We build robot and machine axes and need an AC servo motor with its own power and encoder cables.
The servo drive, gearheads and cable harness already exist, so the motor has to fit them.

1. Volume: 60,000 a year.
2. Output: 750 W from a 220 V three-phase drive. Torque is 2.4 N m continuous at 3000 rpm and 8.4 N m for 2 s. Top speed is 6000 rpm. The drive limits current to 4.3 A rms and 15.8 A in the peak.
3. Mounting: 80 mm square flange, 70 h7 spigot 3 mm high, four M6 screws on a 90 mm circle, driven from behind.
4. Shaft: 19 h6, ending 35 mm from the flange face, with a 6 x 6 x 25 key and an M6 thread 20 mm deep.
5. Shaft load: 392 N radial at 5 mm from the tip and 147 N axial, either way. Bearing life is at least 15,000 h at 3000 rpm.
6. Size: at most 120 mm behind the flange face. Only the cable outlets may stand more than 1 mm outside the 80 mm square, and they stay within 70 mm of the axis.
7. Mass: at most 2.5 kg.
8. Position: 24 bits a turn, absolute within one turn, over RS-485 from a 5 V supply.
9. Cables: separate power and encoder leads, at least 250 mm each. They end in our four-way plug (4.2 mm pitch) and nine-way plug (4.14 mm pitch). Each lead can be replaced without taking the motor apart.
10. Duty: continuous rated load in a 40 °C room, on a 250 x 250 x 6 mm aluminium plate, without a fan.
11. Sealing: IP67 for the body, with gearhead oil at the shaft. The plugs are exempt.
12. No holding brake. A protective earth is required.

The maker is a motor factory with presswork, machining, moulding, winding and electronics shops, and the usual suppliers of castings, forgings, extrusions, sintered parts, rubber, magnets, bearings and connectors.

The designer's answer:

**What the flange leaves for the motor**

The mounting screws set the motor's diameter. An M6 screw with its washer needs a seat 11.2 mm across. On the 90 mm circle that seat reaches in to 45 − 5.6 = 39.4 mm from the axis. The stator is therefore 75 mm across, and the housing wall round its bore thins to 1.65 mm at the rear corners. The flat sides between the corners carry the rear screws.

The shaft load sets the bearings. The 392 N acts 41.5 mm ahead of the front bearing's centre, and the bearings stand 68.5 mm apart. The front one carries 392 × 110 / 68.5 = 630 N and the rear one 237 N.

**One casting or a barrel with two ends**

An extruded barrel with a separate front flange would accept a larger front bearing, such as a 6204. It would also put a joint in the heat path to the machine and add another seal. I cast flange and barrel in one piece, in A380 aluminium, which suits 60,000 a year.

The rotor must then enter from the rear with its front bearing already fitted. The stator bore is 45 mm. A 6204 is 47 mm across and cannot pass, while a 6004 at 42 mm can. With a basic rating of 9.4 kN it lasts (9.4 / 0.63)³ million turns, about 18,000 h at 3000 rpm.

**Torque from 38 mm of iron**

The stator has twelve teeth and the rotor ten magnets. Both stacks are 108 laminations of 0.35 mm, 37.8 mm long. At the middle of the air gap, 22.25 mm from the axis, 2.4 N m asks for a shear of 2.4 / (2π × 0.02225² × 0.0378) = 20 kPa. The peak asks for 71 kPa, which needs strong magnets and full slots.

A closed stator ring would be wound by needle, and the needle needs a lane of about 3 mm between neighbouring coils. Beside the tooth shoe each coil side has only 3.3 mm. I make each lamination a chain of twelve segments, hinged by 0.4 mm of iron at the rim. The stack opens out straight, takes 44 turns of 0.8 mm wire on each tooth, then rolls shut and is welded at one seam.

About 20 m of wire makes a phase of 0.68 ohm, so the cold copper loses 3 × 4.3² × 0.68 = 38 W. My torque estimate is 2.6 N m at 4.3 A and 8.5 N m at 15.8 A, both still to be tested.

The magnets are 3.2 mm thick, glued on flats and held by a glass-fibre band. At 6000 rpm their 91 g at about 20 mm radius pull outwards with 719 N in all. The band's 0.3 × 37.8 mm section then carries 719 / (2π × 11.3) = 10 MPa. The running clearance is 0.5 mm.

**Holding the stator when the housing grows**

The stator is shrunk in with 0.1 mm of interference. Aluminium grows faster than steel, and about 0.04 mm is left at 105 °C. I do not rely on that grip for torque. A 3 mm pin in the housing stands in a groove of the stack. At peak torque it carries 8.4 / 0.0375 = 224 N, or 32 MPa in shear. The pressure where it meets the groove's wall, about 1 mm high, is still to be worked out.

**Keeping the encoder gap steady**

The rear bearing, a 6202, locates the shaft because it sits next to the encoder. A stamped plate clamps its outer ring in the rear shield and a circlip holds its inner ring. The front bearing floats against a wave washer of 75 N, which takes up the difference in growth. Under both shaft loads and the washer the rear bearing sees 0.56 × 237 + 1.7 × 222 = 510 N, and with a rating of 7.65 kN it lasts about 18,700 h.

A magnetic encoder would sit close to the motor's own field, so I choose an optical one. Reading through the disc needs parts on both sides of it. A reflective disc needs one chip on one board, facing it across 1.5 mm. The disc sits on a turned hub on the shaft's end, and the board stands on three pillars cast on the shield.

**Shaft and front seal**

The shaft is C45, turned and ground. Bending at the front bearing is 392 × 41.5 / 785 = 21 MPa. The seal's track is hardened and ground to 19.9 mm, so the 20 mm bearing slides over it without scratching it. At 6000 rpm the lip runs at 6.3 m/s on a hot shaft, so it is fluoro rubber. Its boss stands 3.5 mm out of the flange face and ends 2 mm short of the shaft's step, clear of a hub pushed up to that step.

**Closing the rear and the outlets**

Shield and cover are die-cast and seat metal to metal. An O-ring seals the shield and a moulded cord seals the cover. The flat gaskets under both outlet caps are cut from sheet. All of them are squeezed from 1.5 to 1.15 mm, or 23 %. One shield screw stands inside the cover and gets a bonded seal.

**Leads that come off**

Soldered leads would mean opening the motor to change one. Instead, each lead has a plug at both ends and is tested on the bench. The power lead's inner plug goes through a keyed window onto three tabs of the ring board that joins the coils. Its earth core has its own screw on the housing and the longest loop, so it is strained last. The encoder lead's inner plug goes through a hatch to the encoder board.

Each moulded cap then comes down over a rubber bush on the lead. A cable tie holds the power lead. Crimped rings hold the encoder lead at both ends, and a soft boot covers the cores at its outer plug.

**Order of assembly**

1. Press the pin into the housing, warm the housing and drop in the wound stator.
2. Build the rotor with both bearings, clamp plate and shield, and lay in the wave washer.
3. Guide the rotor in from the rear, screw down the shield and press in the oil seal.
4. Fit hub, disc and board, align the encoder and fix the board with epoxy. Then fit the cover.
5. Plug in each lead and close its cap.

For service, four screws free the power cap and two the encoder cap.

**Check against the brief**

- Volume: suited; castings, mouldings and stampings carry the main shapes.
- Continuous torque: to be tested. I estimate 125 °C at the hottest turn on a bare plate, against 130 °C for the insulators. A guard narrows that, so they may need a plastic rated higher.
- Peak torque: to be tested; the estimate is barely above 8.4 N m. If it falls short, both stacks must grow.
- 6000 rpm: to be tested. At 0.60 N m/A the motor generates 0.60 × 628 / √3 = 218 V between lines, so the drive must weaken the field. I must ask the buyer whether it can.
- Flange and shaft: met in the listed sizes. The seal boss stands 0.5 mm beyond the spigot, and the shaft is 19 mm for only 29.5 mm from its tip. Until the buyer confirms that the gearheads clear both, the fit is open; otherwise boss and step must move back.
- Shaft loads and life: met by calculation for rolling fatigue, about 18,000 h. The life of the bearings' grease near 104 °C must be worked out before release.
- Size: met; 105 mm behind the face, 59.5 mm up to the top of the outlets and 66 mm from the axis to their farthest corner. Apart from the outlets and their seats, only a 0.1 mm label lies outside the square.
- Mass: met, 2.2 kg.
- Position: to be tested. The optical chip is made to order and its pins must be confirmed. The play of hub and disc on their pilots, 0.03 mm off centre in all, can leave an error of about 0.16° once a turn, so each encoder must be calibrated for it.
- Leads: met, about 300 mm, with the required plugs. The crimp rings stand only 0.25 mm above the jacket, so they need a pull test.
- Power contacts: rated 9 A, they warm by about 50 K in a 2 s peak, so the drive's time limit matters. The 15.8 A peak exceeds their rating, and their maker must approve it.
- Heat: to be tested. The frame may reach 104 °C on a bare plate. Common nitrile stands about 100 °C for long, so the seals made of it must change to fluoro rubber. The encoder's socket and plug are rated 105 °C and its board adds up to 1 W, so both need a higher rating. A frame that hot burns at a touch, so the caution label on the encoder cover bears the hot-surface sign. Where a hand can reach the motor, the axis also needs a guard of open mesh. It would stand outside the 80 mm square, so it is part of the axis and not of the motor. A sheet packed with each motor must call for it and is still to be written, and the heat test must be run with such a guard in place.
- IP67, and gearhead oil at the shaft: to be tested.
- No brake, earth fitted: met.

design.py (build123d, millimetres) builds the pieces and their assembly, and ends with product, the parts list, where each made piece names the folder of its shop programs. Its other words: bodies: what moves as one, the first standing still; joins: how the copies of a body hold; joints: a tree, each at 0 in the pose drawn; cables: drawn only; order: each copy with the way it comes from, and how far; show: about six seconds of the product at work; stands: false if it is held, hung or bolted down; mounted: what a wall, door or bench holds; part_of: the larger machine; in_place: wound, tied or threaded where it sits; carries: the load of its use; yearly: how many are made in a year; spec: the ratings, loads, sizes and flows of such a product; drives: what moves each axis; tools: tool points with their payload. Part 1 of 2:

FILE: design.py
"""AC servo motor, 750 W, 80 mm frame, with a 24-bit encoder and two flying leads.

Pieces on the motor's axis are drawn with z along it, from the flange face to the rear, and y upward.
"""
import math

from build123d import *


# Flange and housing
FRAME = 80
HALF = FRAME / 2
FLANGE_T = 8
FLANGE_CORNER = 6
BOLT_CIRCLE = 90  # 80 frame servo flange: 4 x M6 on PCD 90, spigot 70 h7
BOLT_HOLE = 6.6
BOLT_SEAT = 11.2  # faced for an M6 head on an ISO 7092 washer
KEY_ROOM = 4  # round a mounting bolt's axis, for a 1/4 inch bit
SPIGOT_D = 69.985  # 70 h7
SPIGOT_H = 3
SEAL_BOSS_D = 41
SEAL_BOSS_H = 3.5  # 2 short of the shaft's step, so that a hub stays clear of it
HOUSING_L = 87
LOBE = 24.2  # half the width of a flat side at the rear
BARREL_R = 39.1  # the round between two flat sides, at the rear
RELIEF_DRAFT = 0.55
EDGE_R = 0.8
PAD_W = 34
PAD_TOP = 43  # above the axis
PAD_AT = HOUSING_L - PAD_W / 2
WINDOW, WINDOW_R, WINDOW_DRAFT = (17, 7.2), (1.5, 3.5), 4  # way of the phase plug, keyed by its front and rear corners
WINDOW_AT = 78.4
EARTH_AT = (9.5, 71.5)  # across and along the motor
CAVITY_R = 37.2  # as cast, at the rear
CAVITY_DRAFT = 1.05
FRONT_WALL = 2.5  # behind the flange face
HUB_R = 24.5
HUB_END = 18
RIBS, RIB_T, RIB_END = 8, 2.5, 13
POCKET_D, POCKET_DEEP, POCKET_AT = 5, 7, (35.2, 21.5)  # they core out the flange where the flat sides end on it
STOCK = 0.5  # left on cast faces that are machined
DRAFT = 1.5
CORE_DRAFT = 3

# Screws round the rear face stand in two pinwheels
SCREW_OUT, SCREW_SIDE = 36, 20.5
SHIELD_SCREWS = [(SCREW_OUT, SCREW_SIDE), (-SCREW_SIDE, SCREW_OUT), (-SCREW_OUT, -SCREW_SIDE), (SCREW_SIDE, -SCREW_OUT)]
COVER_SCREWS = [(y, x) for x, y in SHIELD_SCREWS]
SHIELD_THREAD, COVER_THREAD = 10.5, 8  # depths of the M4 and M3 threads
DOWEL_AT = (-15, -37)  # it clocks both shield and cover
DOWEL_D, DOWEL_L, DOWEL_DEEP = 2, 10, 4.5

# Front seal and bearing
SEAL = (20, 35, 5)  # DIN 3760 AS, its spring toward the gearbox's oil
SEAL_FLOOR = SEAL[2] + 0.3 - SEAL_BOSS_H
LIP_BORE = 27
WAVE_AT = 3.5
WAVE = (35, 41.6, 0.5, 2)  # bore, outside, sheet, working height
WAVE_PRESS = 0.15  # drawn that far into the floor and into the outer ring
FRONT_BEARING = (20, 42, 12, 27)  # 6004: bore, outside, width, outside of the inner ring
FRONT_BEARING_AT = WAVE_AT + WAVE[3]
REAR_BEARING = (15, 35, 11, 21.4)  # 6202
REAR_BEARING_AT = 74.5
SEAT_PLAY = 0.01  # H7 bearing seats

# Stator
SHEET = 0.35
SHEETS = 108
CORE_L = SHEET * SHEETS
CORE_AT = 26
CORE_END = CORE_AT + CORE_L
STATOR_D = 75
STATOR_SEAT = STATOR_D - 0.1  # shrink fit, of which 0.04 is left at 105 C
STATOR_BORE = 45
STATOR_PIN, STATOR_PIN_AT = (3, 6), 60.5  # stands in a groove of the stack: it clocks the stator and bears its torque at any heat
STATOR_PIN_HOLE = STATOR_PIN[0] - 0.02  # reamed under size, so that the pin stays tight in the hot aluminium
STATOR_GROOVE = (STATOR_PIN[0] + 0.05, 1.5)
TEETH = 12
TOOTH_PITCH = 360 / TEETH
TOOTH_ANGLES = [TOOTH_PITCH * k for k in range(TEETH)]
SLOT_ANGLES = [a + TOOTH_PITCH / 2 for a in TOOTH_ANGLES]
TOOTH_W = 6
SHOE_AT = 23.6  # back of a tooth's shoe, from the axis
YOKE_AT = 32.8  # slot floor, from the axis
SLOT_MOUTH = 2.6
SLOT_R = 0.3
HINGE, HINGE_RELIEF = 0.4, (1.4, 0.7)  # the rim that is left between two segments, and the hole inside it
LANCE = 0.02  # a cut without scrap, whose faces close again; drawn this wide
SEAM_ANGLE, SEAM_NOTCH = SLOT_ANGLES[8], 1.6  # here the chain of segments ends, and is welded shut
PEG_R, PEG_D, PEG_L, PEG_HOLE = 34.2, 1.4, 2.5, 1.5
LINER_T = 0.13
LINER_PROUD = 2.5  # creepage from winding to iron
BAR_R = 0.6
BAR_H = LINER_PROUD + BAR_R  # the insulator over a tooth
INSULATOR_R, INSULATOR_W, INSULATOR_H = 35.6, 17, 7.2  # its outer wall
CHEEK = (1.1, 11.4, 6.2)  # thick, wide, high
POST_D, POST_H = 1.6, 1.8
WIRE_D, TURNS = 0.8, 44  # in layers of 10, 9, 10, 9 and 6
END_TURNS = 4.2  # their height over the insulator
PIN_D, PIN_L, PIN_DEEP, PIN_POINT = 1.2, 8, 3.8, 0.25
PIN_HOLE = PIN_D - 0.01
PIN_R = 34.3
PIN_SPREAD = 6  # degrees each side of a tooth
PIN_ANGLES = [a + side * PIN_SPREAD for a in TOOTH_ANGLES for side in (-1, 1)]
RING_BOARD = (50, 72, 1.6)  # bore, outside, thickness
RING_BOARD_AT = CORE_END + INSULATOR_H + POST_H
BOARD_HOLE = 1.5
PHASE_PITCH = 5
PHASE_X = {"U": 0, "V": -PHASE_PITCH, "W": PHASE_PITCH}
BLADE, BLADE_END = (2.8, 0.8), 36.4  # DIN 46244 tab; its tip from the axis
BLADE_LEGS, BLADE_LEG = (27, 29.5), (1, 2.4)  # from the axis; wide, long
PHASE_PLUG, PHASE_PLUG_R, PHASE_PLUG_AT = (15, 5.4, 17), (0.4, 2.6), 30.5  # its mouth from the axis

# Shaft
SHAFT_D = 18.994  # 19 h6
SHAFT_OUT = 35
SHAFT_USABLE = 29.5
KEY = (6, 6, 25)  # DIN 6885 A
KEY_AT = 2 - SHAFT_OUT + KEY[2] / 2
KEY_FLOOR = 6  # from the axis
TIP_THREAD = 20  # M6
TRACK_D, TRACK_END = 19.9, 4  # DIN 3760: within 20 h11 under the seal's lip; the bearing passes it without touching
JOURNAL_GRIP = 0.01  # m5
COLLAR_D = 25
CORE_SEAT_D = 22
CORE_SEAT_END = 67.5
TAB = (4, 1.2)  # of a rotor lamination: wide, high
TAB_GROOVE = (4.1, 1.4)
TAB_GROOVE_END = REAR_BEARING_AT  # it runs out through the neck, over which the tabs come in
REAR_NECK_D = 20
CIRCLIP = (14.3, 1, 1.1)  # DIN 471 15 x 1: groove, ring, groove's width
HUB_AT = 88
HUB_SEAT_D = 8
HUB_SEAT_L = 3.3
HUB_THREAD = 7  # M3
UNDERCUT = (1.3, 0.25)  # at ground shoulders: wide, deep

# Rotor
POLES = 10
POLE_AT = 18.5  # flat under a magnet, from the axis
POLE_RIB = (0.9, 20.2)  # wide, to this radius
LIGHT_HOLE, LIGHT_CIRCLE = 3, 29
ROTOR_BORE = CORE_SEAT_D - 0.03
MAGNET_W = 10.8
MAGNETS_D = 43.4
BAND_D = 44
PLATE_D, PLATE_T = 43, 2.28
COLLAR_END = CORE_AT - PLATE_T

# Rear shield, from its seat on the housing
SHIELD_T = 3
SHIELD_SPIGOT = (67, STATOR_SEAT - 0.04, 4.5)  # bore, outside, length
O_RING = (72, 1.5)
O_GROOVE = (72.6, 2)  # floor, width
SHIELD_HUB_R = 20.3
NIP = 0.2  # the outer ring stands this proud of the hub, so that the retainer clamps one that is 0.12 narrow too
SHIELD_HUB_END = REAR_BEARING_AT + NIP - HOUSING_L
SHIELD_WEB = (29.5, -3.5)  # radius, front face
SHIELD_BORE = 30
RECESS_D, RECESS_FLOOR = 53, 1
PILOT_D, PILOT_H = 65.3, 2
RETAINER_T, RETAINER_R, RETAINER_EAR = 3.04, 21, 3.3
RETAINER_CIRCLE, RETAINER_ANGLES = 41, (30, 150, 270)
RETAINER_BOSS_R = 3.4
SPOT_D, SPOT_DEEP = 6.35, 0.5  # under the heads of the retainer's screws
HEAD_SEAL = (4.1, 7, 1)  # under the shield screw that stands inside the cover
SHELF, SHELF_TOP, SHELF_BLEND = (-34, -9.2), 45.5, 1.5  # left and right; above the axis; where it meets the flat side
SHELF_UNDER = [(SHELF[0], 39), (-27.7, 34.2), (-27.7, 27)]  # it stays KEY_ROOM from the mounting bolt below it
SHELF_DROP = 0.5  # the shield's part lies lower, so that the cap seals on the cover alone

# Encoder cover, from its face on the shield
COVER_AT = HOUSING_L + SHIELD_T
COVER_H = 12
EAR_T = 6.5
NOTCH = (31.5, 15.8, 4.5)  # inner edge, side edge, corner radius
CUSHION_HALF, CUSHION_CORNER, CUSHION_H = 31, 28, 14
CUSHION_ARC = (CUSHION_CORNER**2 + (CUSHION_HALF - CUSHION_CORNER) ** 2) / (2 * (CUSHION_HALF - CUSHION_CORNER))
SIDE_H = 9.5  # where a side slope meets the flat side
SLOPE_BLEND, STEP_BLEND = 6, 1.5
BOSS_D, BOSS_H, BOSS_RUN = 49, 15, 1.2
COVER_BORE, COVER_BORE_L = PILOT_D + 0.1, PILOT_H + 0.5
COVER_ROOM = 12
CHAMBER = (-24.7, -14.4, 41, 10.2)  # over the fourth shield screw and the encoder's socket: left, right, top, deep
CHAMBER_NECK = (-23.6, 32.6, 35)  # left wall, and the heights between which it widens
CORD_D, CORD_GROOVE = 1.5, (2, 1.15)  # the cover's gasket, squeezed 23 %; its groove: wide, deep
CORD_R, CORD_LAND, CORD_BEND = 35, 0.9, 3.5  # the groove round the pilot, and beside the chamber
HATCH, HATCH_R, HATCH_AT = (8.6, 6.2), 1.25, 7  # way of the board plug through the shelf; behind the face
HATCH_LEAD = 0.3  # its mouth's chamfer; the cores are held above and below it, 1.4 clear of the metal

# Encoder
ENC_HUB = (14, 24, 2.9, 4.4)  # body, flange, flange from, flange to
DISC = (11.6, 26, 0.7)
ENC_HUB_L = ENC_HUB[3] + DISC[2]
ENC_BOARD = (8, 52, 1.2)
SENSOR, SENSOR_R, SENSOR_GAP = (5, 5, 0.9), 10.7, 1.5
ENC_BOARD_AT = HUB_AT + ENC_HUB_L + SENSOR_GAP + SENSOR[2]
PILLAR_CIRCLE, PILLAR_ANGLES = 45, (90, 210, 330)  # the board stands on three pillars of the shield, whose lips centre it
PILLAR_W, PILLAR_L, PILLAR_THREAD = 6.8, 2.8, 7.3
BOARD_WASHER = (2.7, 6, 0.5)  # ISO 7089
TONGUE_X, TONGUE_END = -19.5, 40.1  # the board reaches up under the shelf
TONGUE_NECK, TONGUE_HEAD = 6, (8.6, 3.6)
SOCKET, SOCKET_Y = (5.35, 7, 3.1), 37.6  # Molex Pico-Clasp, five ways
PLUG_HEAD = 1.5  # of the board plug, outside the socket

# Outlet caps, each from its seat
CAP_GASKET_T, CAP_GAP = 1.5, 1.15
CAP_DRAFT = 2
POWER_FLANGE_H = 5
POWER_HALF, POWER_END, POWER_BULGE = 15.3, 15.2, 1.2
POWER_SCOOP = 11
POWER_H, POWER_CROWN = 16.5, 1.5
POWER_FACET = 1.8  # a facet on each side leans in this far at its upper rear corner
POWER_WALL = 1.9
POWER_SCREW = 13.8
POWER_THREAD = 5.8  # M2.5
POWER_LEAD_D, POWER_LEAD_H = 7, 7.4
ENC_CAP = (24, 13.2, 3.4)  # its flange
ENC_CAP_AT = ((SHELF[0] + SHELF[1]) / 2, 95.3)  # across and along the motor
ENC_HALF, ENC_END = 10.5, 6.2
ENC_EAVES, ENC_H, ENC_BOW = 10, 13.8, 45  # the roof's rear edge is bowed to this radius
ENC_WALL, ENC_FRONT_WALL = 1.3, 3.3  # the front one reaches back over the cover
ENC_SCREW, ENC_SCOOP = (10, -2), 2.2
ENC_THREAD = 5.3  # M2
ENC_LEAD_D, ENC_LEAD_X, ENC_LEAD_H = 5.5, -4.5, 6.3
BUSH_WALL, BUSH_SQUEEZE, BUSH_LIP = 0.95, 0.15, 0.7
LEAD_GRIP = 0.5  # the bores of bushes and boot are this much under their leads
COLLAR = (12.6, 3.5, 6)  # on the encoder lead: across, neck's length, length
POWER_CORE_D, SIGNAL_CORE_D = 1.8, 0.8
BUSH_TAIL = (0.7, 4)  # inside the power cap, under the cable tie: wall, length
TIE, TIE_HEAD = (2.5, 1), (5, 4.7, 3.6)  # strap: wide, thick; head: long, wide, high
TIE_SQUEEZE, TIE_TURN = 0.1, -80
CRIMP_RING = (5.2, 6, 2)  # as it bites the encoder lead's jacket: bore, outside, length
SIGNAL_PITCH = 1
LOCK_WASHER = (3.1, 6.2, 0.8)  # DIN 127 B
LUG_T, LUG_RISE, LUG_TURN = 0.7, 10, 150
LUG_BARREL = (4.4, 3.2, 4.1)  # from the screw, across, long

# Plugs, from the end that the cores enter
ENC_PLUG = (14.4, 14.5, 9.2, 4.14)  # Mini-Universal MATE-N-LOK, nine ways: body across, body long, silos long, pitch
POWER_PLUG = (9.6, 10, 9.6, 4.2)  # Mini-Fit Jr, four ways
CONTACT = (2.4, 1.2, 15)  # outside, bore, length
CONTACT_GRIP = 0.04
PLUG_RIM = (0.5, 1.2)  # of the encoder plug, which the boot snaps over: high, long
BOOT_L, BOOT_LAP, BOOT_WALL, BOOT_STRETCH = 19, 3, 1.8, 0.4
BOOT_NECK, BOOT_BLEND = 6.5, 1.5  # it grips the lead this far inside its tail, and outside it
BOOT_SEAM = 0.3
BOOT_MOUTH, BOOT_TAIL = (20, 18), (15, 14)
ENC_PLUG_AT, ENC_PLUG_TURN = (-81, -90.5), -39
POWER_PLUG_AT, POWER_PLUG_TURN = (-82.5, -110), -32
SLEEVE = (8.4, 16)
SLEEVE_AT, SLEEVE_TURN = (-95, -80), -74
LABEL, RATING_LABEL, LABEL_T = (21, 13), (50, 30), 0.1

FOOT = (Align.CENTER, Align.CENTER, Align.MIN)
HEAD = (Align.CENTER, Align.CENTER, Align.MAX)


def tan(degrees):
    return math.tan(math.radians(degrees))


def polar(radius, degrees):
    return radius * math.cos(math.radians(degrees)), radius * math.sin(math.radians(degrees))


def half_section(points, radius=0, rounded=()):
    """A face of (r, z) points to revolve about z; the corners at the places in rounded get a radius."""
    with BuildSketch(Plane.XZ) as section:
        Polygon(*points, align=None)
        if rounded:
            fillet([section.vertices().sort_by_distance((*points[k], 0))[0] for k in rounded], radius)
    return section.sketch


def drill_hole(d, depth, core, drilled):
    """A hole that goes down from z = 0: d across to depth, then the drill's core size to drilled, and its point."""
    with BuildPart() as hole:
        steps = [(d / 2, -depth), (core / 2, -depth)] if core < d else []
        revolve(half_section([(0, 0), (d / 2, 0), *steps, (core / 2, -drilled), (0, -drilled - core / 2 / tan(70))]), Axis.Z)
    return hole.part


# Housing

def relief():
    """One corner relief at the rear of the housing."""
    with BuildSketch() as corner:
        with Locations((LOBE, LOBE)):
            Rectangle(HALF, HALF, align=Align.MIN)
        Circle(BARREL_R, mode=Mode.SUBTRACT)
        fillet(corner.vertices().sort_by_distance((0, 0, 0))[:2], 2 * EDGE_R)
    return corner.sketch


def keyed(size, radii):
    """A rectangle whose front and rear corners differ."""
    with BuildSketch() as shape:
        Rectangle(*size[:2])
        fillet(shape.vertices().group_by(Axis.Y)[0], radii[0])
        fillet(shape.vertices().group_by(Axis.Y)[-1], radii[1])
    return shape.sketch


def cavity_r(z):
    return CAVITY_R - (HOUSING_L + STOCK - z) * tan(CAVITY_DRAFT)


POCKETS = [(x * a, y * b) for a, b in (POCKET_AT, POCKET_AT[::-1]) for x in (-1, 1) for y in (-1, 1)]


def housing_casting():
    rear, nose = HOUSING_L + STOCK, -SEAL_BOSS_H - STOCK
    seat_r, seal_r = FRONT_BEARING[1] / 2 - 0.3, SEAL[1] / 2 - 0.3
    with BuildPart() as barrel:
        with Locations((0, 0, FLANGE_T / 2)):
            Box(FRAME, FRAME, rear - FLANGE_T / 2, align=FOOT)
        with BuildSketch(Plane.XY.offset(rear)):
            with PolarLocations(0, 4):
                add(relief())
        extrude(amount=-rear, taper=RELIEF_DRAFT, mode=Mode.SUBTRACT)
        fillet([e for e in barrel.edges() if e.length > FRAME and max(abs(e.center().X), abs(e.center().Y)) > HALF - 0.01], EDGE_R)
    with BuildPart() as room:
        revolve(half_section([
            (0, rear), (CAVITY_R, rear), (cavity_r(FRONT_WALL), FRONT_WALL), (HUB_R + (HUB_END - FRONT_WALL) * tan(CORE_DRAFT), FRONT_WALL),
            (HUB_R, HUB_END), (seat_r, HUB_END), (seat_r - (HUB_END - WAVE_AT) * tan(CORE_DRAFT), WAVE_AT + STOCK), (0, WAVE_AT + STOCK)], 1.2, (2, 3, 6)), Axis.Z)
        with BuildSketch(Plane.XY.offset(FRONT_WALL - 1)):
            with PolarLocations((HUB_R + CAVITY_R) / 2, RIBS, 180 / RIBS):
                Rectangle(CAVITY_R - HUB_R + 3, RIB_T + 2 * (RIB_END - FRONT_WALL) * tan(CORE_DRAFT))
        extrude(amount=RIB_END - FRONT_WALL + 1, taper=CORE_DRAFT, mode=Mode.SUBTRACT)
        fillet(room.edges().filter_by(GeomType.LINE).filter_by_position(Axis.Z, RIB_END - 0.01, RIB_END + 0.01), EDGE_R)
        flanks = room.faces().filter_by(GeomType.PLANE).filter_by(Axis.Z, reverse=True)
        fillet(flanks.edges().filter_by_position(Axis.Z, 0, RIB_END - 2), EDGE_R)
    with BuildPart() as casting:
        with BuildSketch(Plane.XY.offset(-STOCK)):
            RectangleRounded(FRAME, FRAME, FLANGE_CORNER)
        extrude(amount=FLANGE_T + STOCK)
        fillet(casting.edges().group_by(Axis.Z)[-1], 0.6)
        add(barrel.part)
        spigot_r, boss_r = SPIGOT_D / 2 + STOCK, SEAL_BOSS_D / 2 + STOCK
        revolve(half_section([(0, 0), (spigot_r + 0.15, 0), (spigot_r, -SPIGOT_H - STOCK), (boss_r + 0.5, -SPIGOT_H - STOCK), (boss_r, nose), (0, nose)], 0.6, (3,)), Axis.Z)
        with BuildSketch(Plane.XZ.offset(-HALF)):  # pad of the power cap
            with Locations((0, PAD_AT + 2)):
                RectangleRounded(PAD_W + 0.2, PAD_W + 4.2, 1.5)
        extrude(amount=HALF - PAD_TOP - STOCK, taper=CAP_DRAFT)
        split(bisect_by=Plane.XY.offset(rear), keep=Keep.BOTTOM)
        add(room.part, mode=Mode.SUBTRACT)
        with Locations(*POCKETS):
            add(revolve(half_section([(0, -STOCK), (POCKET_D / 2, -STOCK), (POCKET_D / 2 - 0.5, POCKET_DEEP), (0, POCKET_DEEP)], 1, (2,)), Axis.Z, mode=Mode.PRIVATE), mode=Mode.SUBTRACT)
        revolve(half_section([(0, nose), (seal_r, nose), (seal_r - 0.5, SEAL_FLOOR - STOCK), (LIP_BORE / 2 - STOCK, SEAL_FLOOR - STOCK),
                              (LIP_BORE / 2 - STOCK - 0.3, WAVE_AT + STOCK), (0, WAVE_AT + STOCK)], 0.6, (2,)), Axis.Z, mode=Mode.SUBTRACT)
        with BuildSketch(Plane.XZ.offset(-PAD_TOP - STOCK)):
            with Locations((0, WINDOW_AT)):
                add(keyed(WINDOW, WINDOW_R))
        extrude(amount=8, taper=WINDOW_DRAFT, mode=Mode.SUBTRACT)
    return casting.part


POWER_SCREWS = [(x * POWER_SCREW, y * POWER_SCREW) for x in (-1, 1) for y in (-1, 1)]
BOLTS = [polar(BOLT_CIRCLE / 2, 45 + 90 * k) for k in range(4)]
FRONT_SEAT_R = (FRONT_BEARING[1] + SEAT_PLAY) / 2
HOUSING_INSIDE = [(STATOR_SEAT / 2 + 0.3, HOUSING_L), (STATOR_SEAT / 2, HOUSING_L - 0.8), (STATOR_SEAT / 2, CORE_AT), (FRONT_SEAT_R + 0.5, CORE_AT),
                  (FRONT_SEAT_R + 0.5, HUB_END), (FRONT_SEAT_R, HUB_END - 0.8), (FRONT_SEAT_R, WAVE_AT), (LIP_BORE / 2, WAVE_AT)]
HOUSING_SEAL = [(SEAL[1] / 2 + 0.3, -SEAL_BOSS_H), (SEAL[1] / 2, 0.8 - SEAL_BOSS_H), (SEAL[1] / 2, SEAL_FLOOR), (LIP_BORE / 2, SEAL_FLOOR)]
HOUSING_FRONT = [(SEAL_BOSS_D / 2 - 0.5, -SEAL_BOSS_H), (SEAL_BOSS_D / 2, -SPIGOT_H), (SPIGOT_D / 2 - 0.5, -SPIGOT_H), (SPIGOT_D / 2, 0.5 - SPIGOT_H), (SPIGOT_D / 2, 0)]


def make_housing():
    with BuildPart() as housing:
        add(housing_casting())
        revolve(half_section([(0, HOUSING_L + 2), (FRAME, HOUSING_L + 2), (FRAME, HOUSING_L), *HOUSING_INSIDE, *HOUSING_SEAL[::-1], *HOUSING_FRONT,
                              (FRAME, 0), (FRAME, -FLANGE_T), (0, -FLANGE_T)]), Axis.Z, mode=Mode.SUBTRACT)
        with Locations(*BOLTS):
            Cylinder(BOLT_HOLE / 2, 2 * FLANGE_T + 1, mode=Mode.SUBTRACT)
            with Locations((0, 0, FLANGE_T)):
                Cylinder(BOLT_SEAT / 2, HOUSING_L, align=FOOT, mode=Mode.SUBTRACT)
        with Locations(Plane.XY.offset(HOUSING_L)):
            with Locations(*SHIELD_SCREWS):
                add(drill_hole(4, SHIELD_THREAD, 3.3, SHIELD_THREAD + 2), mode=Mode.SUBTRACT)
            with Locations(*COVER_SCREWS):
                add(drill_hole(3, COVER_THREAD, 2.5, COVER_THREAD + 1.5), mode=Mode.SUBTRACT)
            with Locations(DOWEL_AT):
                add(drill_hole(DOWEL_D, DOWEL_DEEP, 1.85, DOWEL_DEEP + 0.7), mode=Mode.SUBTRACT)
        with Locations(Location((0, PAD_TOP, PAD_AT), (-90, 0, 0))):
            Box(PAD_W + 4, PAD_W + 4, 2, align=FOOT, mode=Mode.SUBTRACT)
            with Locations(*POWER_SCREWS):
                add(drill_hole(2.5, POWER_THREAD, 2.05, POWER_THREAD + 0.7), mode=Mode.SUBTRACT)
            with Locations((EARTH_AT[0], PAD_AT - EARTH_AT[1])):
                Cylinder(3 / 2, 8, align=HEAD, mode=Mode.SUBTRACT)
            with Locations((0, PAD_AT - STATOR_PIN_AT)):
                Cylinder(STATOR_PIN_HOLE / 2, 8, align=HEAD, mode=Mode.SUBTRACT)
    return housing.part


# Rear shield and encoder cover

def rear_outline(top):
    """The housing's section at its rear, with the shelf of the encoder cap up to that height."""
    shelf = [(x, top) for x in SHELF[::-1]]
    with BuildSketch() as outline:
        Rectangle(FRAME, FRAME)
        with PolarLocations(0, 4):
            add(relief(), mode=Mode.SUBTRACT)
        Polygon(*SHELF_UNDER, (SHELF[1], SHELF_UNDER[2][1]), *shelf, align=None)
        corners = [(x * a, y * b) for a, b in ((HALF, LOBE), (LOBE, HALF)) for x in (-1, 1) for y in (-1, 1) if (x * a, y * b) != (-LOBE, HALF)]
        for places, radius in (([*corners, *shelf, *SHELF_UNDER[::2]], EDGE_R), ([SHELF_UNDER[1]], KEY_ROOM), ([(SHELF[1], HALF)], SHELF_BLEND)):
            fillet([outline.vertices().sort_by_distance((*c, 0))[0] for c in places], radius)
    return outline.sketch


REAR_SEAT_R = (REAR_BEARING[1] + SEAT_PLAY) / 2
REAR_SEAT_END = REAR_BEARING_AT + REAR_BEARING[2] - HOUSING_L
PILOT_END = SHIELD_T + PILOT_H
O_GROOVE_AT = -(SHIELD_SPIGOT[2] + O_GROOVE[1]) / 2 + 0.1
PILLAR_SEAT = ENC_BOARD_AT - HOUSING_L
PILLAR_END = PILLAR_SEAT + ENC_BOARD[2]
PILLAR_LIP_R = ENC_BOARD[1] / 2 + 0.1
PILLARS = [polar(PILLAR_CIRCLE / 2, a) for a in PILLAR_ANGLES]
RETAINER_SCREWS = [polar(RETAINER_CIRCLE / 2, a) for a in RETAINER_ANGLES]


def shield_casting():
    nose, lean = SHIELD_HUB_END - STOCK, tan(CORE_DRAFT)
    ring_end, web_r, web = -SHIELD_SPIGOT[2] - STOCK, *SHIELD_WEB
    with BuildPart() as casting:
        extrude(Pos(0, 0, -STOCK) * rear_outline(SHELF_TOP - SHELF_DROP), amount=SHIELD_T + 2 * STOCK, taper=DRAFT)
        revolve(half_section([
            (REAR_SEAT_R - 0.3, nose), (SHIELD_HUB_R, nose), (SHIELD_HUB_R + (web - nose) * lean, web), (web_r, web), (web_r + 0.3, -STOCK),
            (SHIELD_SPIGOT[0] / 2 - 0.4, -STOCK), (SHIELD_SPIGOT[0] / 2, ring_end), (SHIELD_SPIGOT[1] / 2 + 0.3, ring_end), (SHIELD_SPIGOT[1] / 2 + STOCK, 0),
            (PILOT_D / 2 + STOCK, SHIELD_T), (PILOT_D / 2 + 0.3, PILOT_END), (0, PILOT_END), (0, nose)], 1, (2, 4, 5)), Axis.Z)
        with BuildSketch(Plane.XY.offset(web + 1)):  # bosses of the retainer's screws
            with Locations(*RETAINER_SCREWS):
                Circle(RETAINER_BOSS_R + (web + 1 - nose) * lean)
        extrude(amount=nose - web - 1, taper=CORE_DRAFT)
        revolve(half_section([
            (0, nose), (REAR_SEAT_R - 0.3, nose), (REAR_SEAT_R - 0.9, REAR_SEAT_END - STOCK), (SHIELD_BORE / 2 - 0.3, REAR_SEAT_END - STOCK),
            (SHIELD_BORE / 2 - 0.5, RECESS_FLOOR), (RECESS_D / 2, RECESS_FLOOR), (RECESS_D / 2 + 0.3, PILOT_END), (0, PILOT_END)], 0.8, (2, 5)),
            Axis.Z, mode=Mode.SUBTRACT)
        with BuildSketch():
            with PolarLocations((PILLAR_CIRCLE + PILLAR_L) / 2, len(PILLARS), PILLAR_ANGLES[0]):
                SlotCenterToCenter(PILLAR_L, PILLAR_W)
        extrude(amount=PILLAR_END + STOCK, taper=CAP_DRAFT)
    return casting.part


SHIELD_LIPS = [(PILLAR_LIP_R + 0.3, PILLAR_END), (PILLAR_LIP_R, PILLAR_END - 0.3), (PILLAR_LIP_R, PILLAR_SEAT), (SHIELD_BORE / 2, PILLAR_SEAT)]
SHIELD_REAR_OUT = [(PILOT_D / 2 - 0.4, PILOT_END), (PILOT_D / 2, PILOT_END - 0.4), (PILOT_D / 2, SHIELD_T)]
SHIELD_FRONT_IN = [(REAR_SEAT_R + 0.3, SHIELD_HUB_END), (REAR_SEAT_R, SHIELD_HUB_END + 0.5), (REAR_SEAT_R, REAR_SEAT_END), (SHIELD_BORE / 2, REAR_SEAT_END)]
SHIELD_FRONT_OUT = [(SHIELD_SPIGOT[1] / 2 - 0.4, -SHIELD_SPIGOT[2]), (SHIELD_SPIGOT[1] / 2, 0.4 - SHIELD_SPIGOT[2]), (SHIELD_SPIGOT[1] / 2, 0)]


def make_rear_shield():
    with BuildPart() as shield:
        add(shield_casting())
        revolve(half_section([(0, PILLAR_END + 1), (FRAME, PILLAR_END + 1), (FRAME, SHIELD_T), *SHIELD_REAR_OUT[::-1], (SHIELD_REAR_OUT[0][0], PILLAR_END), *SHIELD_LIPS, *SHIELD_FRONT_IN[::-1],
                              (SHIELD_WEB[0], SHIELD_HUB_END), (SHIELD_WEB[0], -SHIELD_SPIGOT[2]), *SHIELD_FRONT_OUT, (FRAME, 0), (FRAME, -20), (0, -20)]), Axis.Z, mode=Mode.SUBTRACT)
        with BuildSketch(Plane.XZ):
            with Locations((O_GROOVE[0] / 2, O_GROOVE_AT)):
                Rectangle(2, O_GROOVE[1], align=Align.MIN)
        revolve(axis=Axis.Z, mode=Mode.SUBTRACT)
        with BuildSketch():
            with Locations(*SHIELD_SCREWS):
                Circle(4.5 / 2)
            with Locations(*COVER_SCREWS):
                Circle(3.4 / 2)
            with Locations(DOWEL_AT):
                Circle(DOWEL_D / 2 + 0.05)
        extrude(amount=SHIELD_T, mode=Mode.SUBTRACT)
        with Locations(Plane.XY.offset(RECESS_FLOOR)), Locations(*RETAINER_SCREWS):
            Cylinder(3.4 / 2, RECESS_FLOOR - SHIELD_HUB_END, align=HEAD, mode=Mode.SUBTRACT)
            Cylinder(SPOT_D / 2, SPOT_DEEP, align=HEAD, mode=Mode.SUBTRACT)
        with Locations(Plane.XY.offset(PILLAR_SEAT)), Locations(*PILLARS):
            add(drill_hole(2.5, PILLAR_THREAD, 2.05, PILLAR_THREAD + 1), mode=Mode.SUBTRACT)
    return shield.part


def notches(screws):
    """Room for the heads of those screws, open toward the edge and the corner."""
    with BuildSketch() as notch:
        with Locations(NOTCH[:2]):
            Rectangle(HALF - NOTCH[0] + 2, LOBE - NOTCH[1] + 2, align=Align.MIN)
        fillet(notch.vertices().sort_by_distance((0, 0, 0))[0], NOTCH[2])
    with BuildSketch() as some:
        for x, y in screws:
            turned = notch.sketch if (x, y) in SHIELD_SCREWS else mirror(notch.sketch, Plane.XZ, mode=Mode.PRIVATE)
            add(turned, rotation=90 * round(math.degrees(math.atan2(y, x)) / 90))
    return some.sketch


def chamber():
    """The room under the shelf, beside the cover's round one."""
    (left, right, top, _), (neck, low, high) = CHAMBER, CHAMBER_NECK
    with BuildSketch() as way:
        Polygon((right, 12), (right, top), (left, top), (left, high), (neck, low), (neck, 12), align=None)
    return way.sketch


def cord_line(beyond=0):
    """All within the middle of the groove that runs round both rooms, and that much beyond it."""
    with BuildSketch() as inside:
        add(chamber())
        offset(amount=CORD_LAND + CORD_GROOVE[0] / 2 + beyond, kind=Kind.INTERSECTION)
        Circle(CORD_R + beyond)
        corners = inside.vertices().filter_by(lambda v: v.X < 0).sort_by(Axis.Y)
        fillet(corners[:3], CORD_BEND - beyond)
        fillet([inside.vertices().sort_by_distance(v)[0] for v in corners[3:]], CORD_BEND + beyond)
    return inside.sketch


INNER_SCREW = (-SCREW_SIDE, SCREW_OUT)
OPEN_SCREWS = [s for s in SHIELD_SCREWS if s != INNER_SCREW]


def cover_room():
    mouth_r = COVER_BORE / 2 - 0.3
    with BuildPart() as room:
        with BuildSketch(Plane.XY.offset(-STOCK)) as way:
            add(chamber())
            fillet(way.vertices(), 2)
        extrude(amount=CHAMBER[3] + STOCK, taper=CORE_DRAFT)
        fillet(room.edges().group_by(Axis.Z)[-1], 0.5)
        revolve(half_section([(0, -STOCK), (mouth_r, -STOCK), (mouth_r - 0.5, SIDE_H), (mouth_r - 3.2, COVER_ROOM), (0, COVER_ROOM)], 2, (2, 3)), Axis.Z)
    return room.part


def cushion_edge(run, drop, blend, width):
    """What is taken off beyond the cushion's edge toward +x, over that width: a bowed slope with blended ends."""
    inner, outer = CUSHION_ARC - 4, CUSHION_ARC + HALF
    with BuildPart() as edge:
        with Locations((CUSHION_HALF - CUSHION_ARC, 0)):
            add(revolve(half_section([(inner, BOSS_H), (inner, CUSHION_H), (CUSHION_ARC, CUSHION_H), (CUSHION_ARC + run, CUSHION_H - drop), (outer, CUSHION_H - drop), (outer, BOSS_H)],
                                     blend, (2, 3)), Axis.Z, mode=Mode.PRIVATE))
        Box(FRAME, width, 4 * BOSS_H, align=(Align.MIN, Align.CENTER, Align.CENTER), mode=Mode.INTERSECT)
    return edge.part


def cover_casting():
    run, step, boss_r = HALF - CUSHION_HALF, CUSHION_H - COVER_H, BOSS_D / 2
    with BuildPart() as casting:
        extrude(Pos(0, 0, -STOCK) * rear_outline(SHELF_TOP + STOCK), amount=CUSHION_H + STOCK, taper=DRAFT)
        with PolarLocations(0, 2):  # a slope on each side, a step above, a gentle slope below
            add(cushion_edge(2 * run, 2 * (CUSHION_H - SIDE_H), SLOPE_BLEND, 2 * CUSHION_CORNER + 3), mode=Mode.SUBTRACT)
        add(cushion_edge(step, step, STEP_BLEND, FRAME), rotation=(0, 0, 90), mode=Mode.SUBTRACT)
        add(cushion_edge(2 * run, 2 * step, SLOPE_BLEND, FRAME), rotation=(0, 0, -90), mode=Mode.SUBTRACT)
        revolve(half_section([(0, COVER_H), (boss_r + 2, COVER_H), (boss_r + 2, CUSHION_H), (boss_r + BOSS_RUN, CUSHION_H), (boss_r, BOSS_H), (0, BOSS_H)], STEP_BLEND, (3, 4)), Axis.Z)
        extrude(Pos(0, 0, BOSS_H) * notches(COVER_SCREWS), amount=EAR_T - BOSS_H, dir=(0, 0, 1), taper=2, mode=Mode.SUBTRACT)
        extrude(Pos(0, 0, BOSS_H) * notches(OPEN_SCREWS), amount=-BOSS_H - 1, dir=(0, 0, 1), taper=2, mode=Mode.SUBTRACT)
        add(cover_room(), mode=Mode.SUBTRACT)
    return casting.part


COVER_INSIDE = [(COVER_BORE / 2 + 0.3, 0), (COVER_BORE / 2, 0.3), (COVER_BORE / 2, COVER_BORE_L), (COVER_BORE / 2 - 1, COVER_BORE_L)]
ENC_SCREWS = [(side * ENC_SCREW[0], ENC_SCREW[1]) for side in (-1, 1)]
DOWEL_OUT = DOWEL_L - DOWEL_DEEP - SHIELD_T + 0.7
HATCH_DEEP = SHELF_TOP - CHAMBER[2] + 2


def make_encoder_cover():
    with BuildPart() as cover:
        add(cover_casting())
        revolve(half_section([(0, -1), (FRAME, -1), (FRAME, 0), *COVER_INSIDE, (0, COVER_BORE_L)]), Axis.Z, mode=Mode.SUBTRACT)
        with BuildSketch():
            add(cord_line(CORD_GROOVE[0] / 2))
            add(cord_line(-CORD_GROOVE[0] / 2), mode=Mode.SUBTRACT)
        extrude(amount=CORD_GROOVE[1], dir=(0, 0, 1), mode=Mode.SUBTRACT)
        with Locations(*COVER_SCREWS):
            Cylinder(3.4 / 2, EAR_T + 1, align=FOOT, mode=Mode.SUBTRACT)
        with Locations(Location((*DOWEL_AT, 0), (180, 0, 0))):
            add(drill_hole(DOWEL_D + 0.1, DOWEL_OUT, DOWEL_D + 0.1, DOWEL_OUT), mode=Mode.SUBTRACT)
        with Locations(Location((ENC_CAP_AT[0], SHELF_TOP, ENC_CAP_AT[1] - COVER_AT), (-90, 0, 0))):
            Box(FRAME, FRAME, 2, align=FOOT, mode=Mode.SUBTRACT)
            with Locations(*ENC_SCREWS):
                add(drill_hole(2, ENC_THREAD, 1.6, ENC_THREAD + 0.8), mode=Mode.SUBTRACT)
        with BuildSketch(Plane.XZ.offset(-SHELF_TOP)):
            with Locations((TONGUE_X, HATCH_AT)):
                RectangleRounded(*HATCH, HATCH_R)
        extrude(amount=HATCH_DEEP, mode=Mode.SUBTRACT)
        shelf = cover.faces().filter_by(Axis.Y).sort_by(Axis.Y)[-1]
        chamfer(shelf.inner_wires().sort_by(SortBy.LENGTH)[-1].edges(), HATCH_LEAD)
    return cover.part


def make_cover_gasket():  # a round cord, moulded to the line of its groove
    line = cord_line().wire()
    with BuildPart() as gasket:
        with BuildSketch(Plane(line @ 0, z_dir=line % 0)):
            Circle(CORD_D / 2)
        sweep(path=line)
    return gasket.part


def make_bearing_retainer():
    with BuildPart() as retainer:
        with BuildSketch() as flat:
            Circle(RETAINER_R)
            with Locations(*RETAINER_SCREWS):
                Circle(RETAINER_EAR)
            fillet([v for v in flat.vertices() if abs(math.hypot(v.X, v.Y) - RETAINER_R) < 0.01 and abs(v.Y) > 0.01], 3)
            with Locations(*RETAINER_SCREWS):
                Circle(3 / 2, mode=Mode.SUBTRACT)
            Circle(SHIELD_BORE / 2, mode=Mode.SUBTRACT)
        extrude(amount=RETAINER_T)
    return retainer.part


# Stator

def slot_middle(out, inset=0):
    """How far a slot's middle, less inset, lies beside a tooth's centre line, that far out along the tooth."""
    return out * tan(TOOTH_PITCH / 2) - inset / math.cos(math.radians(TOOTH_PITCH / 2))


def half_slot(inset, middle, radius):
    """The room of one coil side, beside the tooth that lies along x; inset from the iron, and by middle from the slot's middle."""
    near, far, flank = SHOE_AT + inset, YOKE_AT - inset, TOOTH_W / 2 + inset
    with BuildSketch() as room:
        Polygon((near, flank), (far, flank), (far, slot_middle(far, middle)), (near, slot_middle(near, middle)), align=None)
        fillet(room.vertices() if middle else room.vertices().group_by(Axis.Y)[0], radius)
    return room.sketch


def slot():
    """The slot whose middle lies along x, with its mouth."""
    with BuildSketch() as room:
        add(half_slot(0, 0, SLOT_R), rotation=-TOOTH_PITCH / 2)
        mirror(about=Plane.XZ)
        with Locations((SHOE_AT, 0)):
            Rectangle(2 * (SHOE_AT - STATOR_BORE / 2) + 2, SLOT_MOUTH)
    return room.sketch


RELIEF_R = STATOR_D / 2 - HINGE - HINGE_RELIEF[1] / 2


def make_stator_lamination():  # twelve segments, hinged at the rim: the stack is opened out straight, wound in layers, and rolled shut
    with BuildPart() as lamination:
        with BuildSketch():
            Circle(STATOR_D / 2)
            Circle(STATOR_BORE / 2, mode=Mode.SUBTRACT)
            with PolarLocations(0, TEETH, SLOT_ANGLES[0]):
                add(slot(), mode=Mode.SUBTRACT)
            with PolarLocations(RELIEF_R, TEETH, SLOT_ANGLES[0]):
                SlotOverall(*HINGE_RELIEF, rotation=90, mode=Mode.SUBTRACT)
                Rectangle(RELIEF_R - YOKE_AT, LANCE, align=(Align.MAX, Align.CENTER), mode=Mode.SUBTRACT)
            with Locations(polar(RELIEF_R + HINGE, SEAM_ANGLE)):
                Circle(SEAM_NOTCH / 2, mode=Mode.SUBTRACT)
            with Locations((0, STATOR_D / 2)):
                RectangleRounded(STATOR_GROOVE[0], 2 * STATOR_GROOVE[1], 0.2, mode=Mode.SUBTRACT)
            with PolarLocations(PEG_R, TEETH):
                Circle(PEG_HOLE / 2, mode=Mode.SUBTRACT)
        extrude(amount=SHEET)
    return lamination.part


FLAPS = 2 * LINER_T + 0.01  # from the slot's middle to a coil


def make_slot_liner():  # it wraps one coil side; its two flaps are folded over each other after winding, and drawn as one wall
    with BuildPart() as liner:
        with BuildSketch():
            add(half_slot(0, FLAPS - 2 * LINER_T, SLOT_R))
            add(half_slot(LINER_T, FLAPS, SLOT_R - LINER_T), mode=Mode.SUBTRACT)
        extrude(amount=CORE_L / 2 + LINER_PROUD, both=True)
    return liner.part


def make_end_insulator():  # on one end of the tooth that lies along x
    with BuildPart() as insulator:
        with BuildSketch():
            with Locations((YOKE_AT, 0)):
                Rectangle(INSULATOR_R, INSULATOR_W, align=(Align.MIN, Align.CENTER))
            Circle(INSULATOR_R, mode=Mode.INTERSECT)
        extrude(amount=INSULATOR_H, taper=0.6)
        with BuildSketch(Plane.YZ.offset(SHOE_AT - 0.5)) as bar:
            Trapezoid(TOOTH_W, BAR_H, 89, align=(Align.CENTER, Align.MIN))
            fillet(bar.vertices().group_by(Axis.Y)[-1], BAR_R)
        extrude(amount=YOKE_AT - SHOE_AT + 1)
        with BuildSketch():
            with Locations((SHOE_AT - CHEEK[0] / 2, 0)):
                Rectangle(*CHEEK[:2])
        extrude(amount=CHEEK[2], taper=0.6)
        with Locations((PEG_R, 0, INSULATOR_H)):  # the ring board stands on this
            Cone(POST_D / 2, POST_D / 2 - 0.05, POST_H, align=FOOT)
        with Locations(*[(*polar(PIN_R, side * PIN_SPREAD), INSULATOR_H) for side in (-1, 1)]):
            Cylinder(PIN_HOLE / 2, PIN_DEEP, align=HEAD, mode=Mode.SUBTRACT)
        with Locations((PEG_R, 0)):
            Cone(PEG_D / 2 - 0.15, PEG_D / 2, PEG_L, align=HEAD)
    return insulator.part


def make_coil():  # all turns drawn as one body
    inner_w, inner_l = TOOTH_W + 2 * LINER_T, CORE_L + 2 * BAR_H
    near, far = SHOE_AT + LINER_T + 0.05, YOKE_AT - LINER_T - 0.05
    with BuildPart() as coil:
        for out in (near, far):
            build = slot_middle(out, FLAPS + 0.01) - inner_w / 2
            with BuildSketch(Plane.YZ.offset(out)):
                RectangleRounded(inner_w + 2 * build, inner_l + 2 * build, BAR_R + build)
        loft(ruled=True)
        Box(STATOR_D, STATOR_D, inner_l + 2 * END_TURNS, mode=Mode.INTERSECT)
        with BuildSketch(Plane.YZ.offset(near)):
            RectangleRounded(inner_w, inner_l, BAR_R)
        extrude(amount=far - near, mode=Mode.SUBTRACT)
        top = CORE_L / 2 + INSULATOR_H + WIRE_D / 2 + 0.15
        for side in (-1, 1):  # its two ends, each wrapped round a pin
            x, y = polar(PIN_R, side * PIN_SPREAD)
            with BuildLine():
                FilletPolyline((far - 1.2, y, top - 3), (far - 1.2, y, top), (x - PIN_D / 2 - WIRE_D / 2, y, top), radius=WIRE_D)
            with BuildSketch(Plane.XY.offset(top - 3)):
                with Locations((far - 1.2, y)):
                    Circle(WIRE_D / 2)
            sweep()
            with Locations((x, y, top)):
                Cylinder(PIN_D / 2 + WIRE_D, WIRE_D + 0.1)
                Cylinder(PIN_D / 2, WIRE_D + 0.1, mode=Mode.SUBTRACT)
    return coil.part


def make_coil_pin():  # its foot is knurled
    with BuildPart() as pin:
        Cylinder(PIN_D / 2, PIN_L, align=FOOT)
        chamfer(pin.edges().filter_by(GeomType.CIRCLE), PIN_POINT)
    return pin.part


def make_ring_board():
    with BuildPart() as board:
        with BuildSketch():
            Circle(RING_BOARD[1] / 2)
            Circle(RING_BOARD[0] / 2, mode=Mode.SUBTRACT)
            with Locations(*[polar(PIN_R, a) for a in PIN_ANGLES], *[(x, y) for x in PHASE_X.values() for y in BLADE_LEGS]):
                Circle(BOARD_HOLE / 2, mode=Mode.SUBTRACT)
        extrude(amount=RING_BOARD[2])
    return board.part


def make_phase_tab():  # it stands on z = 0, and its blade points along y
    middle, leg = WINDOW_AT - RING_BOARD_AT - RING_BOARD[2], BLADE_LEG[0]
    low, high, heel = middle - BLADE[0] / 2, middle + BLADE[0] / 2, BLADE_LEGS[0] - leg
    with BuildPart() as tab:
        with BuildSketch(Plane.YZ) as flat:
            Polygon((heel, 0), (PHASE_PLUG_AT, 0), (PHASE_PLUG_AT, low), (BLADE_END, low), (BLADE_END, high), (heel, high), align=None)
            chamfer(flat.vertices().group_by(Axis.X)[-1], 0.6)
            with Locations(*[(y, 0) for y in BLADE_LEGS]):
                Rectangle(*BLADE_LEG, align=(Align.CENTER, Align.MAX))
        extrude(amount=BLADE[1] / 2, both=True)
    return tab.part


def make_phase_plug():  # housing and three locking receptacles as one body
    with BuildPart() as plug:
        with BuildSketch(Plane.XZ.offset(-PHASE_PLUG_AT)):
            add(keyed(PHASE_PLUG, PHASE_PLUG_R))
        extrude(amount=-PHASE_PLUG[2])
        chamfer(plug.edges().group_by(Axis.Y)[0], 0.3)
        with BuildSketch(Plane.XZ.offset(-PHASE_PLUG_AT)):
            with Locations(*[(x, 0) for x in PHASE_X.values()]):
                Rectangle(BLADE[1] - CONTACT_GRIP, BLADE[0])
        extrude(amount=PHASE_PLUG_AT - BLADE_END - 1, mode=Mode.SUBTRACT)
    return plug.part


# Rotor

COLLAR_AT = FRONT_BEARING_AT + FRONT_BEARING[2]
SHAFT_END = HUB_AT + HUB_SEAT_L
CIRCLIP_AT = REAR_BEARING_AT + REAR_BEARING[2]
SHAFT_STEPS = [  # diameter, from, to
    (SHAFT_D, -SHAFT_OUT, SHAFT_USABLE - SHAFT_OUT), (TRACK_D, SHAFT_USABLE - SHAFT_OUT, TRACK_END), (FRONT_BEARING[0] + JOURNAL_GRIP, TRACK_END, COLLAR_AT),
    (COLLAR_D, COLLAR_AT, COLLAR_END), (CORE_SEAT_D, COLLAR_END, CORE_SEAT_END), (REAR_NECK_D, CORE_SEAT_END, REAR_BEARING_AT),
    (REAR_BEARING[0] + JOURNAL_GRIP, REAR_BEARING_AT, HUB_AT), (HUB_SEAT_D - 0.01, HUB_AT, SHAFT_END)]
UNDERCUTS = [(FRONT_BEARING[0], COLLAR_AT - UNDERCUT[0]), (CORE_SEAT_D, COLLAR_END), (REAR_BEARING[0], REAR_BEARING_AT), (HUB_SEAT_D, HUB_AT)]
SHAFT_CHAMFER, SEAL_LEAD = 0.4, 1


def shaft_profile(steps):
    """(r, z) along those steps, with a chamfer on each outside corner."""
    points = []
    for k, (d, start, end) in enumerate(steps):
        before, after = steps[k - 1][0] if k else 0, steps[k + 1][0] if k + 1 < len(steps) else 0
        if k in (1, 2):  # the slopes that the seal's lip and the bearing ride up
            points += [(d / 2, start + SEAL_LEAD)]
        else:
            points += [(d / 2 - SHAFT_CHAMFER, start), (d / 2, start + SHAFT_CHAMFER)] if d > before else [(d / 2, start)]
        points += [(d / 2, end - SHAFT_CHAMFER), (d / 2 - SHAFT_CHAMFER, end)] if d > after else [(d / 2, end)]
    return points

def make_shaft():
    with BuildPart() as shaft:
        revolve(half_section([(0, -SHAFT_OUT), *shaft_profile(SHAFT_STEPS), (0, SHAFT_END)]), Axis.Z)
        with BuildSketch(Plane.XZ):
            with Locations(*[(d / 2 - UNDERCUT[1], z) for d, z in UNDERCUTS]):
                Rectangle(1, UNDERCUT[0], align=Align.MIN)
            with Locations((CIRCLIP[0] / 2, CIRCLIP_AT)):
                Rectangle(1, CIRCLIP[2], align=Align.MIN)
        revolve(axis=Axis.Z, mode=Mode.SUBTRACT)
        with BuildSketch(Plane.XZ.offset(-KEY_FLOOR)):
            with Locations((0, KEY_AT)):
                SlotOverall(KEY[2], KEY[0], rotation=90)
        extrude(amount=-KEY[1], mode=Mode.SUBTRACT)
        with BuildSketch(Plane.XZ.offset(TAB_GROOVE[1] - CORE_SEAT_D / 2)):
            SlotCenterPoint((0, (CORE_AT + TAB_GROOVE_END) / 2), (0, CORE_AT), TAB_GROOVE[0])
        extrude(amount=-KEY[1], mode=Mode.SUBTRACT)
        with Locations(Location((0, 0, -SHAFT_OUT), (180, 0, 0))):
            add(drill_hole(6, TIP_THREAD, 5, TIP_THREAD + 3), mode=Mode.SUBTRACT)
            Cone(2.5, 3.5, 1, align=HEAD, mode=Mode.SUBTRACT)
        with Locations((0, 0, SHAFT_END)):
            add(drill_hole(3, HUB_THREAD, 2.5, HUB_THREAD + 2), mode=Mode.SUBTRACT)
            Cone(1.25, 2, 0.75, align=HEAD, mode=Mode.SUBTRACT)
    return shaft.part


def make_rotor_lamination():
    with BuildPart() as lamination:
        with BuildSketch():
            RegularPolygon(POLE_AT, POLES, major_radius=False)
            with PolarLocations(POLE_RIB[1] - 1, POLES):
                Rectangle(2, POLE_RIB[0])
            with PolarLocations(LIGHT_CIRCLE / 2, POLES, 90):
                Circle(LIGHT_HOLE / 2, mode=Mode.SUBTRACT)
            Circle(ROTOR_BORE / 2, mode=Mode.SUBTRACT)
            with Locations((0, ROTOR_BORE / 2 - TAB[1])):
                RectangleRounded(TAB[0], TAB[1] + 0.5, 0.3, align=(Align.CENTER, Align.MIN))
        extrude(amount=SHEET)
    return lamination.part


def make_magnet():
    with BuildPart() as magnet:
        with BuildSketch():
            with Locations((POLE_AT, 0)):
                Rectangle(MAGNETS_D, MAGNET_W, align=(Align.MIN, Align.CENTER))
            Circle(MAGNETS_D / 2, mode=Mode.INTERSECT)
        extrude(amount=CORE_L)
    return magnet.part


def make_tube(bore, outside, length):
    with BuildPart() as tube:
        with BuildSketch():
            Circle(outside / 2)
            Circle(bore / 2, mode=Mode.SUBTRACT)
        extrude(amount=length)
    return tube.part


def make_balance_plate():
    with BuildPart() as plate:
        Cylinder(PLATE_D / 2, PLATE_T, align=FOOT)
        Hole(ROTOR_BORE / 2)
    return plate.part


# Encoder

ENC_HUB_OUTSIDE = [(DISC[0] / 2 - 0.32, ENC_HUB_L), (DISC[0] / 2 - 0.02, ENC_HUB_L - 0.3), (DISC[0] / 2 - 0.02, ENC_HUB[3]), (ENC_HUB[1] / 2, ENC_HUB[3]),
                   (ENC_HUB[1] / 2, ENC_HUB[2]), (ENC_HUB[0] / 2, ENC_HUB[2]), (ENC_HUB[0] / 2, 0.3), (ENC_HUB[0] / 2 - 0.3, 0)]
ENC_HUB_INSIDE = [(HUB_SEAT_D / 2 + 0.3, 0), (HUB_SEAT_D / 2 + 0.005, 0.3), (HUB_SEAT_D / 2 + 0.005, HUB_SEAT_L + 0.3), (3.4 / 2, HUB_SEAT_L + 0.3)]


def make_encoder_hub():
    with BuildPart() as hub:
        revolve(half_section([*ENC_HUB_OUTSIDE, *ENC_HUB_INSIDE, (3.4 / 2, ENC_HUB_L)]), Axis.Z)
    return hub.part


def board_outline():
    with BuildSketch() as outline:
        Circle(ENC_BOARD[1] / 2)
        with Locations((TONGUE_X, TONGUE_END)):
            Rectangle(TONGUE_NECK, TONGUE_END, align=(Align.CENTER, Align.MAX))
            Rectangle(*TONGUE_HEAD, align=(Align.CENTER, Align.MAX))
        fillet(outline.vertices().filter_by(lambda v: v.X < 0 and v.Y < ENC_BOARD[1] / 2), 2)
        fillet(outline.vertices().group_by(Axis.Y)[-1], 1)
    return outline.sketch


def make_encoder_board():
    with BuildPart() as board:
        with BuildSketch():
            add(board_outline())
            Circle(ENC_BOARD[0] / 2, mode=Mode.SUBTRACT)
            with Locations(*PILLARS):
                Circle(2.7 / 2, mode=Mode.SUBTRACT)
        extrude(amount=ENC_BOARD[2])
    return board.part


def make_sensor():  # QFN32 with its window toward the disc
    with BuildPart() as sensor:
        Box(*SENSOR, align=HEAD)
        with Locations((0, 0, -SENSOR[2])):
            Box(3, 3.6, 0.1, align=FOOT, mode=Mode.SUBTRACT)
    return sensor.part


def make_socket():  # its mouth faces +x
    with BuildPart() as socket:
        Box(*SOCKET, align=FOOT)
        with Locations((0.6, 0, 0.4)):
            Box(SOCKET[0], SOCKET[1] - 0.9, SOCKET[2] - 0.8, align=FOOT, mode=Mode.SUBTRACT)
    return socket.part


def make_board_plug():  # as it sits in the socket
    with BuildPart() as plug:
        with Locations((0.6, 0, 0.4)):
            Box(SOCKET[0], SOCKET[1] - 0.9 + CONTACT_GRIP, SOCKET[2] - 0.8, align=FOOT)
        with Locations((SOCKET[0] / 2, 0, 0.1)):
            Box(PLUG_HEAD, SOCKET[1] - 0.2, SOCKET[2] - 0.2, align=(Align.MIN, Align.CENTER, Align.MIN))
    return plug.part


# Outlets

def scoops(x, y, radius, corners):
    """Room for screw heads, beyond (x, y) and its mirror images."""
    with BuildSketch() as room:
        with Locations(*[(a * (x + 10), b * (y + 10)) for a, b in corners]):
            RectangleRounded(20, 20, radius)
    return room.sketch


def power_plan(inset):
    half, end = POWER_HALF - inset, POWER_END - inset
    with BuildSketch() as plan:
        with BuildLine():
            for side in (-1, 1):
                ThreePointArc((-half, side * (end - POWER_BULGE)), (0, side * (end + POWER_BULGE)), (half, side * (end - POWER_BULGE)))
                Line((side * half, POWER_BULGE - end), (side * half, end - POWER_BULGE))
        make_face()
        add(scoops(POWER_SCOOP - inset, POWER_SCOOP - inset, 2.8 + inset, [(a, b) for a in (-1, 1) for b in (-1, 1)]), mode=Mode.SUBTRACT)
    return plan.sketch


def crown(inset):
    """All that lies under the power cap's arched roof."""
    radius = (POWER_END**2 + POWER_CROWN**2) / (2 * POWER_CROWN)
    with BuildPart() as under:
        with Locations((0, 0, POWER_H - radius)):
            Cylinder(radius - inset, PAD_W + 2, rotation=(0, 90, 0))
    return under.part


def facet(side, inset):
    """The plane of the facet on that side of the power cap; its crease climbs from the rear scoop's foot to the front scoop's top."""
    eaves = POWER_H - POWER_CROWN
    top = POWER_HALF - (eaves - POWER_FLANGE_H) * tan(CAP_DRAFT)
    foot = Vector(side * POWER_HALF, -POWER_SCOOP, POWER_FLANGE_H + 1)
    front, rear = Vector(side * top, POWER_SCOOP, eaves), Vector(side * (top - POWER_FACET), -POWER_SCOOP, eaves)
    return Plane(foot, z_dir=side * (front - foot).cross(rear - foot)).offset(-inset)


# Each lead is finished on the bench and plugged in first; its cap then comes down over the bush, which fills a slot in the front wall
POWER_FRONT, ENC_FRONT = PAD_W / 2, ENC_CAP[1] / 2  # faces that the bushes bear on
POWER_EXIT = Location((0, POWER_FRONT, POWER_LEAD_H), (-90, 0, 0))  # z along the lead, y downward
ENC_EXIT = Location((ENC_LEAD_X, ENC_FRONT, ENC_LEAD_H), (-90, 0, 0))
POWER_SLOT_R, ENC_SLOT_R = (lead / 2 + BUSH_WALL - BUSH_SQUEEZE for lead in (POWER_LEAD_D, ENC_LEAD_D))
POWER_BUSH_WALL = POWER_FRONT - POWER_END + POWER_WALL - POWER_BULGE + 0.4
POWER_FOOT, ENC_FOOT = 2.9, 1.7


def arch(radius, drop):
    """Round over a lead, with drafted sides down to a flat foot that far under it."""
    side, rise = polar(radius, CAP_DRAFT)
    foot = side + (drop + rise) * tan(CAP_DRAFT)
    with BuildSketch() as shape:
        with BuildLine():
            Polyline((side, -rise), (foot, drop), (-foot, drop), (-side, -rise))
            ThreePointArc((-side, -rise), (0, -radius), (side, -rise))
        make_face()
    return shape.sketch


def cap_block(size, radius):
    """The drafted block that a cap's flange and arch are part of."""
    with BuildPart() as block:
        with BuildSketch(Plane.XY.offset(CAP_GAP)):
            RectangleRounded(*size[:2], radius)
        extrude(amount=POWER_H, taper=1)
    return block.part


def power_slot():
    with BuildPart() as way:
        extrude(POWER_EXIT * arch(POWER_SLOT_R, POWER_LEAD_H), amount=POWER_BUSH_WALL + 1, dir=(0, -1, 0))
    return way.part


def power_room():
    with BuildPart() as room:
        extrude(power_plan(POWER_WALL - 0.1), amount=POWER_H, dir=(0, 0, 1), taper=CAP_DRAFT)
        add(crown(POWER_WALL), mode=Mode.INTERSECT)
        for side in (-1, 1):
            split(bisect_by=facet(side, POWER_WALL), keep=Keep.BOTTOM)
    return room.part
